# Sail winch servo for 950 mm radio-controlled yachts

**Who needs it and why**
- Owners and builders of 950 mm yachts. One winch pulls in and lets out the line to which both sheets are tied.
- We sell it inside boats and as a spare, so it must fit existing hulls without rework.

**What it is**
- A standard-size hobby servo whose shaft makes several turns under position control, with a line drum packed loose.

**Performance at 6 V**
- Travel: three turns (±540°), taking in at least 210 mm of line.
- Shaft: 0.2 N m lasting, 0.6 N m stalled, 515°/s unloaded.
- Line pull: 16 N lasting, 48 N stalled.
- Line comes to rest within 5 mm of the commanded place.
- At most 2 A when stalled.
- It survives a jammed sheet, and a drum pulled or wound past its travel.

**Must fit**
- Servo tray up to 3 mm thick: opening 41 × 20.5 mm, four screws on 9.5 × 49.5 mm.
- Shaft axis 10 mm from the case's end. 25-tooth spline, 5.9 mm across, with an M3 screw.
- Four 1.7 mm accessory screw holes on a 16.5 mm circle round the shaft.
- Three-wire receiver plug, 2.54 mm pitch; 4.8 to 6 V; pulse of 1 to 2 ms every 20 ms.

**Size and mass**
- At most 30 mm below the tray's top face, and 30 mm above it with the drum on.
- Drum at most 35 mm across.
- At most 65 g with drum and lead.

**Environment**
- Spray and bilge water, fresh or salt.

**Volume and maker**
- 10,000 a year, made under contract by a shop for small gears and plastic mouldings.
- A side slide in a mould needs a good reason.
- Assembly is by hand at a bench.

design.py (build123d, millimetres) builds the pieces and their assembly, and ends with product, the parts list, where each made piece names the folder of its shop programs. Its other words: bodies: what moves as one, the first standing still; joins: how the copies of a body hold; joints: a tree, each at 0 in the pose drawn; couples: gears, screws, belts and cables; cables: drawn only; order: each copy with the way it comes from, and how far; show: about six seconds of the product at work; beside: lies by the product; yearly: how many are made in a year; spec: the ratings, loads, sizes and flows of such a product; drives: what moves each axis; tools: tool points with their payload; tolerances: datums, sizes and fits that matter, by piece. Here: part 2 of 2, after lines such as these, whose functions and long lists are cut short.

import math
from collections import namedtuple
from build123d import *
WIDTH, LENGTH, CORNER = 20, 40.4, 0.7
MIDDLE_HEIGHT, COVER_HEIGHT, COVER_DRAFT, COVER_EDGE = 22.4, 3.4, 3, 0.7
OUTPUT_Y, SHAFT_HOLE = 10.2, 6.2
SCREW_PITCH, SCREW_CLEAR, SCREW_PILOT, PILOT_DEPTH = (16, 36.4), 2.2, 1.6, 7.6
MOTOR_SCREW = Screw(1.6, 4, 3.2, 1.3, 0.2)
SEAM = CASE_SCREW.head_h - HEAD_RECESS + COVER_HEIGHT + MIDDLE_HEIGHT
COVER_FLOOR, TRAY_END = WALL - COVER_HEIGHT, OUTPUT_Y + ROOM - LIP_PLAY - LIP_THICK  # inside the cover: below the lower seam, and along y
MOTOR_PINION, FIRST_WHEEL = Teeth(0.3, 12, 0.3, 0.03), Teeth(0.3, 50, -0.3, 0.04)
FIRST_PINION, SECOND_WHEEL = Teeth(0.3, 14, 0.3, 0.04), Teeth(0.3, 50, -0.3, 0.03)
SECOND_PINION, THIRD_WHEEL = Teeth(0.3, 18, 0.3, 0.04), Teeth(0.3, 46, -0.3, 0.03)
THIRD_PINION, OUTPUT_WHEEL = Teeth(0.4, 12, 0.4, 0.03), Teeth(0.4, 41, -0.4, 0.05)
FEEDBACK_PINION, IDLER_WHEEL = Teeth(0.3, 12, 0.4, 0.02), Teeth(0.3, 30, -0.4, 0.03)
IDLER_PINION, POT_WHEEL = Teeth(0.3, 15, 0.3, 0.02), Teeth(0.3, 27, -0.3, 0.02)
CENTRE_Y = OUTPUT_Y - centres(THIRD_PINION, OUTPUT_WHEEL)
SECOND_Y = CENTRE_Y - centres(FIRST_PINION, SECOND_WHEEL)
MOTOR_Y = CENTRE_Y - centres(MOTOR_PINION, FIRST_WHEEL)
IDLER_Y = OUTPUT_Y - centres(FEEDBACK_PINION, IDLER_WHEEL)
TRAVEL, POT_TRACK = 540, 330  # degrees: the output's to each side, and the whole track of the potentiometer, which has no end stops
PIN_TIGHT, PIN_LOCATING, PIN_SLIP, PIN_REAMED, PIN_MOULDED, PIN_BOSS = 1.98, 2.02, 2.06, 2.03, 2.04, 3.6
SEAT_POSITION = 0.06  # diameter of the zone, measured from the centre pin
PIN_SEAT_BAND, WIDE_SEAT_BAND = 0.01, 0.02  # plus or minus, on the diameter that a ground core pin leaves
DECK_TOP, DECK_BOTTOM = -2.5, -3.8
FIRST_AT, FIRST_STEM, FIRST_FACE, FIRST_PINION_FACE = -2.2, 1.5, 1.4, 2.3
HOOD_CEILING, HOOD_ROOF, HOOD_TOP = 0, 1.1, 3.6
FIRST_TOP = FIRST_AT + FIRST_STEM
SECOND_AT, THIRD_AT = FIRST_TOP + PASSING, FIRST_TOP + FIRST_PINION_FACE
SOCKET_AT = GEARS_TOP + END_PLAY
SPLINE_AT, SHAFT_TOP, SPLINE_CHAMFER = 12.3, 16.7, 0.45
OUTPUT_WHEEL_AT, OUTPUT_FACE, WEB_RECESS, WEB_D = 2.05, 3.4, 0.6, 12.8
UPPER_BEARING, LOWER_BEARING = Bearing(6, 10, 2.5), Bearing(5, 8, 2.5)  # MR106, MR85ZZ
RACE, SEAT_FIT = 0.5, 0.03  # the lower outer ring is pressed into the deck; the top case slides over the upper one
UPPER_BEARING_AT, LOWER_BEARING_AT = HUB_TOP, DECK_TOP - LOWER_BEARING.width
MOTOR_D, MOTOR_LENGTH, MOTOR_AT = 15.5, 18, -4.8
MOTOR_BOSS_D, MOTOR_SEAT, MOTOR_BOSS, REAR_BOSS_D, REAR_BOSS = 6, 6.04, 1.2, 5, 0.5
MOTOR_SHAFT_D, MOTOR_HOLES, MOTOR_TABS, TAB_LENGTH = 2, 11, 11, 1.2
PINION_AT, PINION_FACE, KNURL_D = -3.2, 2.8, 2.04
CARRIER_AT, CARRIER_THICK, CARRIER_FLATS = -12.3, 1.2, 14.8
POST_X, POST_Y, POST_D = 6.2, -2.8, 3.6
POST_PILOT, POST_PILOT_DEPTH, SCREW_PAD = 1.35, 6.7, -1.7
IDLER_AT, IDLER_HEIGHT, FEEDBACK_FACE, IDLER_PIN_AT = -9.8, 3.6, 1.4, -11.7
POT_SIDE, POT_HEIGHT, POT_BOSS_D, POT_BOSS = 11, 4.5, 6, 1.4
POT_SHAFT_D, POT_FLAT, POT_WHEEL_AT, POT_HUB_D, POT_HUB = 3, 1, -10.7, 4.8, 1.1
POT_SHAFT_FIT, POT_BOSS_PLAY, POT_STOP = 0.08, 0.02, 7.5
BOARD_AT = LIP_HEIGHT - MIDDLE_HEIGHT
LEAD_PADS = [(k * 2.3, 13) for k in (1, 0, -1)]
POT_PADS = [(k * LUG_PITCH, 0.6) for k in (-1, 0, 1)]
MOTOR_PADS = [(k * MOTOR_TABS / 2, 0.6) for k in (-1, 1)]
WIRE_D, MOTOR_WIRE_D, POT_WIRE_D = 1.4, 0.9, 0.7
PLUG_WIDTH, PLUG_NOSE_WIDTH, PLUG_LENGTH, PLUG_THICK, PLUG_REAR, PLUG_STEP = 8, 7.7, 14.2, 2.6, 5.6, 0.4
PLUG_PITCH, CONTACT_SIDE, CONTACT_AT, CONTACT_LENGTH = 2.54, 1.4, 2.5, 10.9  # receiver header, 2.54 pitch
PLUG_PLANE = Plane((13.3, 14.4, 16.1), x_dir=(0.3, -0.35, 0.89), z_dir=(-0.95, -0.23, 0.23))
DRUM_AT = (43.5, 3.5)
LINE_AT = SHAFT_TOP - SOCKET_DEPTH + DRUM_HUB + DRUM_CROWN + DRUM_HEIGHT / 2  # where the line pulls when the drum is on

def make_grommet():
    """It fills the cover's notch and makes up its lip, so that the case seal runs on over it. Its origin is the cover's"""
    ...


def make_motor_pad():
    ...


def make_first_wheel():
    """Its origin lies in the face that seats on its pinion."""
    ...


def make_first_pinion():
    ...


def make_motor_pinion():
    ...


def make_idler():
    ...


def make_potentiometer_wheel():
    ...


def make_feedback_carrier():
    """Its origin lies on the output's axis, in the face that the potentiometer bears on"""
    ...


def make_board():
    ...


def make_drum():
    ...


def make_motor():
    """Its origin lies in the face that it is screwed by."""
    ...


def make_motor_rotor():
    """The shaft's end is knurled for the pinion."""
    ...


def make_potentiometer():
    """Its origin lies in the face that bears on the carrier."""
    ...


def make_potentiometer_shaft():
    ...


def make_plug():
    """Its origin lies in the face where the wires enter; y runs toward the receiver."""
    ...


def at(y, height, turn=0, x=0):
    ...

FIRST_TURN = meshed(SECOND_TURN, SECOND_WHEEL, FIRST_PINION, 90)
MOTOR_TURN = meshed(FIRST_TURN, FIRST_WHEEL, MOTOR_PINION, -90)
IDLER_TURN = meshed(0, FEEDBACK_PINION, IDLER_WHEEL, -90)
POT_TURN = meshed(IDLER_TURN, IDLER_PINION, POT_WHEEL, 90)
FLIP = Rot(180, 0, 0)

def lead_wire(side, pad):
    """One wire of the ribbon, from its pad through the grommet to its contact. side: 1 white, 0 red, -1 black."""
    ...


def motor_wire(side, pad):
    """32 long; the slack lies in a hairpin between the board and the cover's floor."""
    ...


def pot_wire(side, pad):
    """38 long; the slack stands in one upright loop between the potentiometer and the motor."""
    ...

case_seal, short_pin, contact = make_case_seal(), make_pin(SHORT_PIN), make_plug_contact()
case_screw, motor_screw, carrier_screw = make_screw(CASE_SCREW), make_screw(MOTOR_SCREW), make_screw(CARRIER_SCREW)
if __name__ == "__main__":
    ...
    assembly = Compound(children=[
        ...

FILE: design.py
        at(CENTRE_Y, THIRD_AT, FIRST_TURN) * FLIP * make_first_pinion(),  # First pinion-1
        at(CENTRE_Y, FIRST_TOP, FIRST_TURN) * FLIP * make_first_wheel(),  # First wheel-1
        at(MOTOR_Y, PINION_AT, MOTOR_TURN) * make_motor_pinion(),  # Motor pinion-1
        at(MOTOR_Y, MOTOR_AT) * make_motor(),  # Motor-1
        at(MOTOR_Y, MOTOR_AT) * make_motor_rotor(),  # Motor rotor-1
        *[at(MOTOR_Y, DECK_TOP, x=side * MOTOR_HOLES / 2) * motor_screw for side in (-1, 1)],  # Motor screw
        at(MOTOR_Y, COVER_FLOOR - MIDDLE_HEIGHT) * make_motor_pad(),  # Motor pad-1
        at(OUTPUT_Y, CARRIER_AT) * make_feedback_carrier(),  # Feedback carrier-1
        *[at(OUTPUT_Y + POST_Y, SCREW_PAD, x=side * POST_X) * carrier_screw for side in (-1, 1)],  # Carrier screw
        at(IDLER_Y, IDLER_AT, IDLER_TURN) * make_idler(),  # Idler gear-1
        at(OUTPUT_Y, POT_WHEEL_AT, POT_TURN) * make_potentiometer_wheel(),  # Potentiometer wheel-1
        at(OUTPUT_Y, CARRIER_AT) * make_potentiometer(),  # Potentiometer-1
        at(OUTPUT_Y, CARRIER_AT, POT_TURN) * make_potentiometer_shaft(),  # Potentiometer shaft-1
        at(0, BOARD_AT) * make_board(),  # Board-1
        at(0, -MIDDLE_HEIGHT) * make_grommet(),  # Grommet-1
        PLUG_PLANE.location * make_plug(),  # Plug-1
        *[PLUG_PLANE.location * Pos(side * PLUG_PITCH, CONTACT_AT, -PLUG_STEP / 2) * contact for side in (1, 0, -1)],  # Plug contact
        Pos(*DRUM_AT) * make_drum(),  # Drum-1
    ])


def made(folder, material, finish):
    return {"folder": folder, "material": material, "finish": finish}


def axle(name, y, height):
    return {"name": name, "type": "hinge", "on": "case", "moves": name, "at": [0, y, SEAM + height], "axis": [0, 0, 1]}


def mesh(follows, drive, own, other, between):
    return {"follows": follows, "drive": drive, "ratio": -other.count / own.count, "between": between}


def seats(face, *bores):
    """bores: (y, z, diameter). The face that the piece is screwed by is the first datum; the first bore, whose pin all its meshes share, is the second."""
    pin, *others = [{"at": [0, round(y, 2), round(z, 2)], "d": round(d, 2), "size": [side * (PIN_SEAT_BAND if d < PIN_BOSS else WIDE_SEAT_BAND) for side in (-1, 1)]}
                    for y, z, d in bores]
    return {"datums": [face, pin["at"]], "features": [pin, *[{**bore, "position": SEAT_POSITION} for bore in others]]}


def put(*copies, way=1, travel=30):
    return {"put": list(copies), "from": [0, 0, way], "travel": travel}


BLUE = "#2f66bd plastic"
MOTOR = "brushed DC motor 15.5 x 18, 6 V, 12300 rpm, stall 7.9 mN m at 1.8 A, knurled shaft, suppression varistor"
POT = f"endless potentiometer without end stops, 5 kOhm, {POT_TRACK} deg track, 11 mm, flatted shaft"
PLUG = "servo plug, 3 crimp sockets, 2.54 pitch, 3 A"
UPPER, LOWER = "stainless ball bearing MR106 6x10x2.5", "stainless ball bearing MR85ZZ 5x8x2.5"
SEAM_LAND = [SCREW_PITCH[0] / 2 - 2, LENGTH / 2 - 1, 0]

product = {
    "name": "RC sail winch servo",
    "yearly": 10000,
    "pieces": {
        "Top case": made("top_case", "PBT-GF30", BLUE),
        "Middle case": made("middle_case", "PBT-GF30", BLUE),
        "Bottom cover": made("bottom_cover", "PBT-GF30", BLUE),
        "Output gear": made("output_gear", "stainless steel 17-4PH", "stainless steel"),
        "Third pinion": made("third_pinion", "alloy steel 42CrMo4", "blackened steel"),  # as sold, 30 HRC: its flanks bear 660 MPa rated and 1200 stalled
        "Third wheel": made("third_wheel", "brass C360", "brass"),
        "Second pinion": made("second_pinion", "brass C360", "brass"),
        "Second wheel": made("second_wheel", "brass C360", "brass"),
        "First pinion": made("first_pinion", "brass C360", "brass"),
        "First wheel": made("first_wheel", "acetal (POM)", "white plastic"),
        "Motor pinion": made("motor_pinion", "brass C360", "brass"),
        "Idler gear": made("idler_gear", "acetal (POM)", "white plastic"),
        "Potentiometer wheel": made("potentiometer_wheel", "acetal (POM)", "white plastic"),
        "Feedback carrier": made("feedback_carrier", "acetal (POM)", "black plastic"),
        "Board": made("board", "FR4", "green plastic"),
        "Grommet": made("grommet", "rubber NBR", "black rubber"),
        "Motor pad": made("motor_pad", "foam", "black foam"),
        "Drum": made("drum", "acetal (POM)", "black plastic"),
        "Case screw": {"bought": "TAPPING 2x32", "material": "stainless steel 304", "finish": "blackened steel"},
        "Carrier screw": {"bought": "TAPPING 1.7x8"},
        "Motor screw": {"bought": "ISO7045 M1.6x4"},  # set with thread-locking compound
        "Centre pin": {"bought": "hardened dowel pin 2 h6 x 14", "material": "bearing steel 100Cr6", "finish": "steel", "grams": 0.34},
        "Gear pin": {"bought": "hardened dowel pin 2 h6 x 8", "material": "bearing steel 100Cr6", "finish": "steel", "grams": 0.19},
        "Shaft O-ring": {"bought": "ORING 4.8x0.8", "material": "rubber NBR", "finish": "black rubber"},
        "Case seal": {"bought": "O-ring NBR, cord 0.6, 30 bore, stretched round the lip", "material": "rubber NBR", "finish": "black rubber", "grams": 0.04},
        "Upper bearing inner ring": {"bought": UPPER, "material": "stainless steel 420", "finish": "steel", "grams": 0.2},
        "Upper bearing outer ring": {"bought": UPPER, "material": "stainless steel 420", "finish": "steel", "grams": 0.4},
        "Lower bearing inner ring": {"bought": LOWER, "material": "stainless steel 420", "finish": "steel", "grams": 0.15},
        "Lower bearing outer ring": {"bought": LOWER, "material": "stainless steel 420", "finish": "steel", "grams": 0.25},
        "Motor": {"bought": MOTOR, "material": "steel", "finish": "zinc steel", "grams": 10,
                  "threads": [{"male": False, "d": MOTOR_SCREW.d, "pitch": 0.35, "from": [x, 0, 0], "to": [x, 0, -2.5]} for x in (-MOTOR_HOLES / 2, MOTOR_HOLES / 2)]},
        "Motor rotor": {"bought": MOTOR, "material": "steel", "finish": "steel", "grams": 5},
        "Potentiometer": {"bought": POT, "material": "PBT-GF30", "finish": "dark green plastic", "grams": 1},
        "Potentiometer shaft": {"bought": POT, "material": "acetal (POM)", "finish": "black plastic", "grams": 0.2},
        "Plug": {"bought": PLUG, "material": "PA6", "finish": "#2b2b2b plastic", "grams": 0.25},
        "Plug contact": {"bought": PLUG, "material": "phosphor bronze", "finish": "brass", "grams": 0.06},
    },
    "bodies": {
        "case": ["Middle case-1"],
        "winch": ["Output gear-1", "Upper bearing inner ring-1", "Lower bearing inner ring-1", "Shaft O-ring-1"],
        "third gear": ["Third pinion-1", "Third wheel-1"],
        "second gear": ["Second pinion-1", "Second wheel-1"],
        "first gear": ["First pinion-1", "First wheel-1"],
        "rotor": ["Motor rotor-1", "Motor pinion-1"],
        "idler": ["Idler gear-1"],
        "wiper": ["Potentiometer shaft-1", "Potentiometer wheel-1"],
    },
    "joins": [
        ["Lower bearing outer ring-1", "Middle case-1", "press"],
        ["Centre pin-1", "Middle case-1", "press"], ["Gear pin-1", "Middle case-1", "press"], ["Gear pin-2", "Feedback carrier-1", "press"],
        ["Third wheel-1", "Third pinion-1", "press"], ["Second wheel-1", "Second pinion-1", "press"], ["First wheel-1", "First pinion-1", "press"],
        ["Motor pinion-1", "Motor rotor-1", "press"],
        ["Potentiometer wheel-1", "Potentiometer shaft-1", "press"], ["Potentiometer-1", "Feedback carrier-1", "snap"],
        ["Motor pad-1", "Bottom cover-1", "glue"],
    ],
    "joints": [
        {**axle("winch", OUTPUT_Y, OUTPUT_WHEEL_AT), "range": [-TRAVEL, TRAVEL]},
        axle("third gear", CENTRE_Y, THIRD_AT), axle("second gear", SECOND_Y, HOOD_TOP), axle("first gear", CENTRE_Y, FIRST_AT),
        axle("rotor", MOTOR_Y, MOTOR_AT), axle("idler", IDLER_Y, IDLER_AT), axle("wiper", OUTPUT_Y, CARRIER_AT),
    ],
    "couples": [
        mesh("third gear", "winch", THIRD_PINION, OUTPUT_WHEEL, ["Third pinion-1", "Output gear-1"]),
        mesh("second gear", "third gear", SECOND_PINION, THIRD_WHEEL, ["Second pinion-1", "Third wheel-1"]),
        mesh("first gear", "second gear", FIRST_PINION, SECOND_WHEEL, ["First pinion-1", "Second wheel-1"]),
        mesh("rotor", "first gear", MOTOR_PINION, FIRST_WHEEL, ["Motor pinion-1", "First wheel-1"]),
        mesh("idler", "winch", IDLER_WHEEL, FEEDBACK_PINION, ["Idler gear-1", "Output gear-1"]),
        mesh("wiper", "idler", POT_WHEEL, IDLER_PINION, ["Potentiometer wheel-1", "Idler gear-1"]),
    ],
    # 7.9 mN m x 130 x 0.65 = 0.67 N m stalled; 12300 rpm / 130 = 0.63 s a turn before friction; three turns take in 217 mm of line.
    # There is no end stop: a drum that is pulled or wound past its travel only turns the endless potentiometer on.
    "drives": [{"joint": "winch", "by": ["Motor-1", "Motor rotor-1"], "rated": 0.2, "peak": 0.67, "speed": 515, "brake": False}],
    "tools": [{"on": "Output gear-1", "at": [0, OUTPUT_Y, SEAM + SHAFT_TOP], "payload_kg": 1.6}],
    # Supply: 4.8 to 6 V from the receiver on the red and black wires (22 AWG), 0.6 A at the rated torque, 1.8 A stalled.
    # Logic: 3.3 V, 10 mA, from the regulator U2. The white wire brings the 1 to 2 ms pulse to the controller U1.
    # Motor: from the MOSFET bridge Q1 to Q4 (5 A) on two 26 AWG wires. Potentiometer: 3.3 V, wiper to U1, and ground on three wires.
    # There is no brake and no stop button. U1, programmed at the board's test, turns the bridge off when the pulses cease,
    # and after 2 s of stall cuts the motor to 26%, which holds the rated load, until a new command comes or the drum slips.
    # It also counts the motor's heat, and keeps it to that of the rated current when the sheet is jammed.
    "cables": [
        *[{"d": WIRE_D, "finish": colour, "through": lead_wire(side, pad)} for side, pad, colour in zip((1, 0, -1), LEAD_PADS, ("white plastic", "#d8392b plastic", "black plastic"))],
        *[{"d": MOTOR_WIRE_D, "finish": colour, "through": motor_wire(side, pad)} for side, pad, colour in zip((-1, 1), MOTOR_PADS, ("red plastic", "black plastic"))],
        *[{"d": POT_WIRE_D, "finish": colour, "through": pot_wire(side, pad)} for side, pad, colour in zip((-1, 0, 1), POT_PADS, ("green plastic", "yellow plastic", "red plastic"))],
    ],
    "order": [
        put("Middle case-1"),
        # Potentiometer and motor go in with their wires soldered on, which then hang 30 out of the case
        {"group": "feedback unit", "steps": [put("Feedback carrier-1"), put("Potentiometer-1", "Potentiometer shaft-1", way=-1), put("Potentiometer wheel-1"), put("Gear pin-2"), put("Idler gear-1")]},
        put("@feedback unit", way=-1), put("Carrier screw-1", "Carrier screw-2"),
        {"group": "motor", "steps": [put("Motor-1", "Motor rotor-1"), put("Motor pinion-1")]},
        put("@motor", way=-1), put("Motor screw-1", "Motor screw-2"),
        put("Lower bearing outer ring-1", "Lower bearing inner ring-1"), put("Centre pin-1", "Gear pin-1"),
        # Teeth and pins are greased as they go in, with the potentiometer at mid travel. The second and third gears are reamed after pressing
        {"group": "first gear", "steps": [put("First wheel-1"), put("First pinion-1")]},
        put("@first gear"),
        {"group": "second gear", "steps": [put("Second wheel-1"), put("Second pinion-1")]},
        put("@second gear"), put("Output gear-1"),
        {"group": "third gear", "steps": [put("Third pinion-1"), put("Third wheel-1")]},
        put("@third gear"), put("Upper bearing outer ring-1", "Upper bearing inner ring-1"),
        # The O-ring is greased and slid over a thimble that covers the spline
        put("Shaft O-ring-1"), put("Case seal-1"), put("Top case-1"),
        # The five inner wires are soldered with the board beside the case, and fold in behind it
        put("Board-1", way=-1),
        # The seal is slipped over the lead first; once the cover is on, the lead's slack is drawn out through the grommet
        {"group": "cover", "steps": [put("Bottom cover-1"), put("Motor pad-1"), put("Grommet-1"), put("Case seal-2")]},
        put("@cover", way=-1), put(*[f"Case screw-{k}" for k in range(1, 5)], way=-1, travel=40),
        {"put": ["Plug-1", "Plug contact-1", "Plug contact-2", "Plug contact-3"], "from": [1, 0, 0], "travel": 20},
        put("Drum-1"),
    ],
    "beside": ["Drum-1"],
    "show": [{"move": {"winch": TRAVEL}, "seconds": 1.6}, {"move": {"winch": -TRAVEL}, "seconds": 3.2}, {"move": {"winch": 0}, "seconds": 1.6}],
    # The core pins are set after the first shots, until every centre distance of the gear train holds within 0.03.
    # The module 0.3 meshes then keep 0.03 of backlash, 0.02 of tip clearance and a contact ratio of 1.25 at the least.
    "tolerances": {
        "Middle case": seats(SEAM_LAND, (CENTRE_Y, FIRST_AT - 1, PIN_TIGHT), (OUTPUT_Y, DECK_TOP - 1, LOWER_BEARING.outside - SEAT_FIT), (SECOND_Y, HOOD_TOP - 1, PIN_TIGHT),
                             (MOTOR_Y, MOTOR_AT + 0.8, MOTOR_SEAT), (IDLER_Y, DECK_BOTTOM - 1, PIN_LOCATING)),
        "Top case": seats(SEAM_LAND, (CENTRE_Y, SOCKET_AT + 1, PIN_SLIP), (OUTPUT_Y, UPPER_BEARING_AT + 1, UPPER_BEARING.outside), (SECOND_Y, SOCKET_AT + 1, PIN_SLIP)),
        "Feedback carrier": seats([POST_X + 1.2, POST_Y, DECK_BOTTOM - CARRIER_AT],
                                  (IDLER_Y - OUTPUT_Y, IDLER_AT - CARRIER_AT - 1, PIN_TIGHT), (0, CARRIER_THICK - 0.4, POT_BOSS_D + POT_BOSS_PLAY)),
    },
    "spec": {
        "grams": 55, "volts": 6, "watts": 3.6,
        "mates": [["Output gear-1", "M3"]],
        "loads": [{"joint": "winch", "newton_metres": 0.67}, {"on": "Output gear-1", "newtons": 58, "way": [0, -1, 0], "at": [0, OUTPUT_Y, SEAM + LINE_AT]}],
    },
}
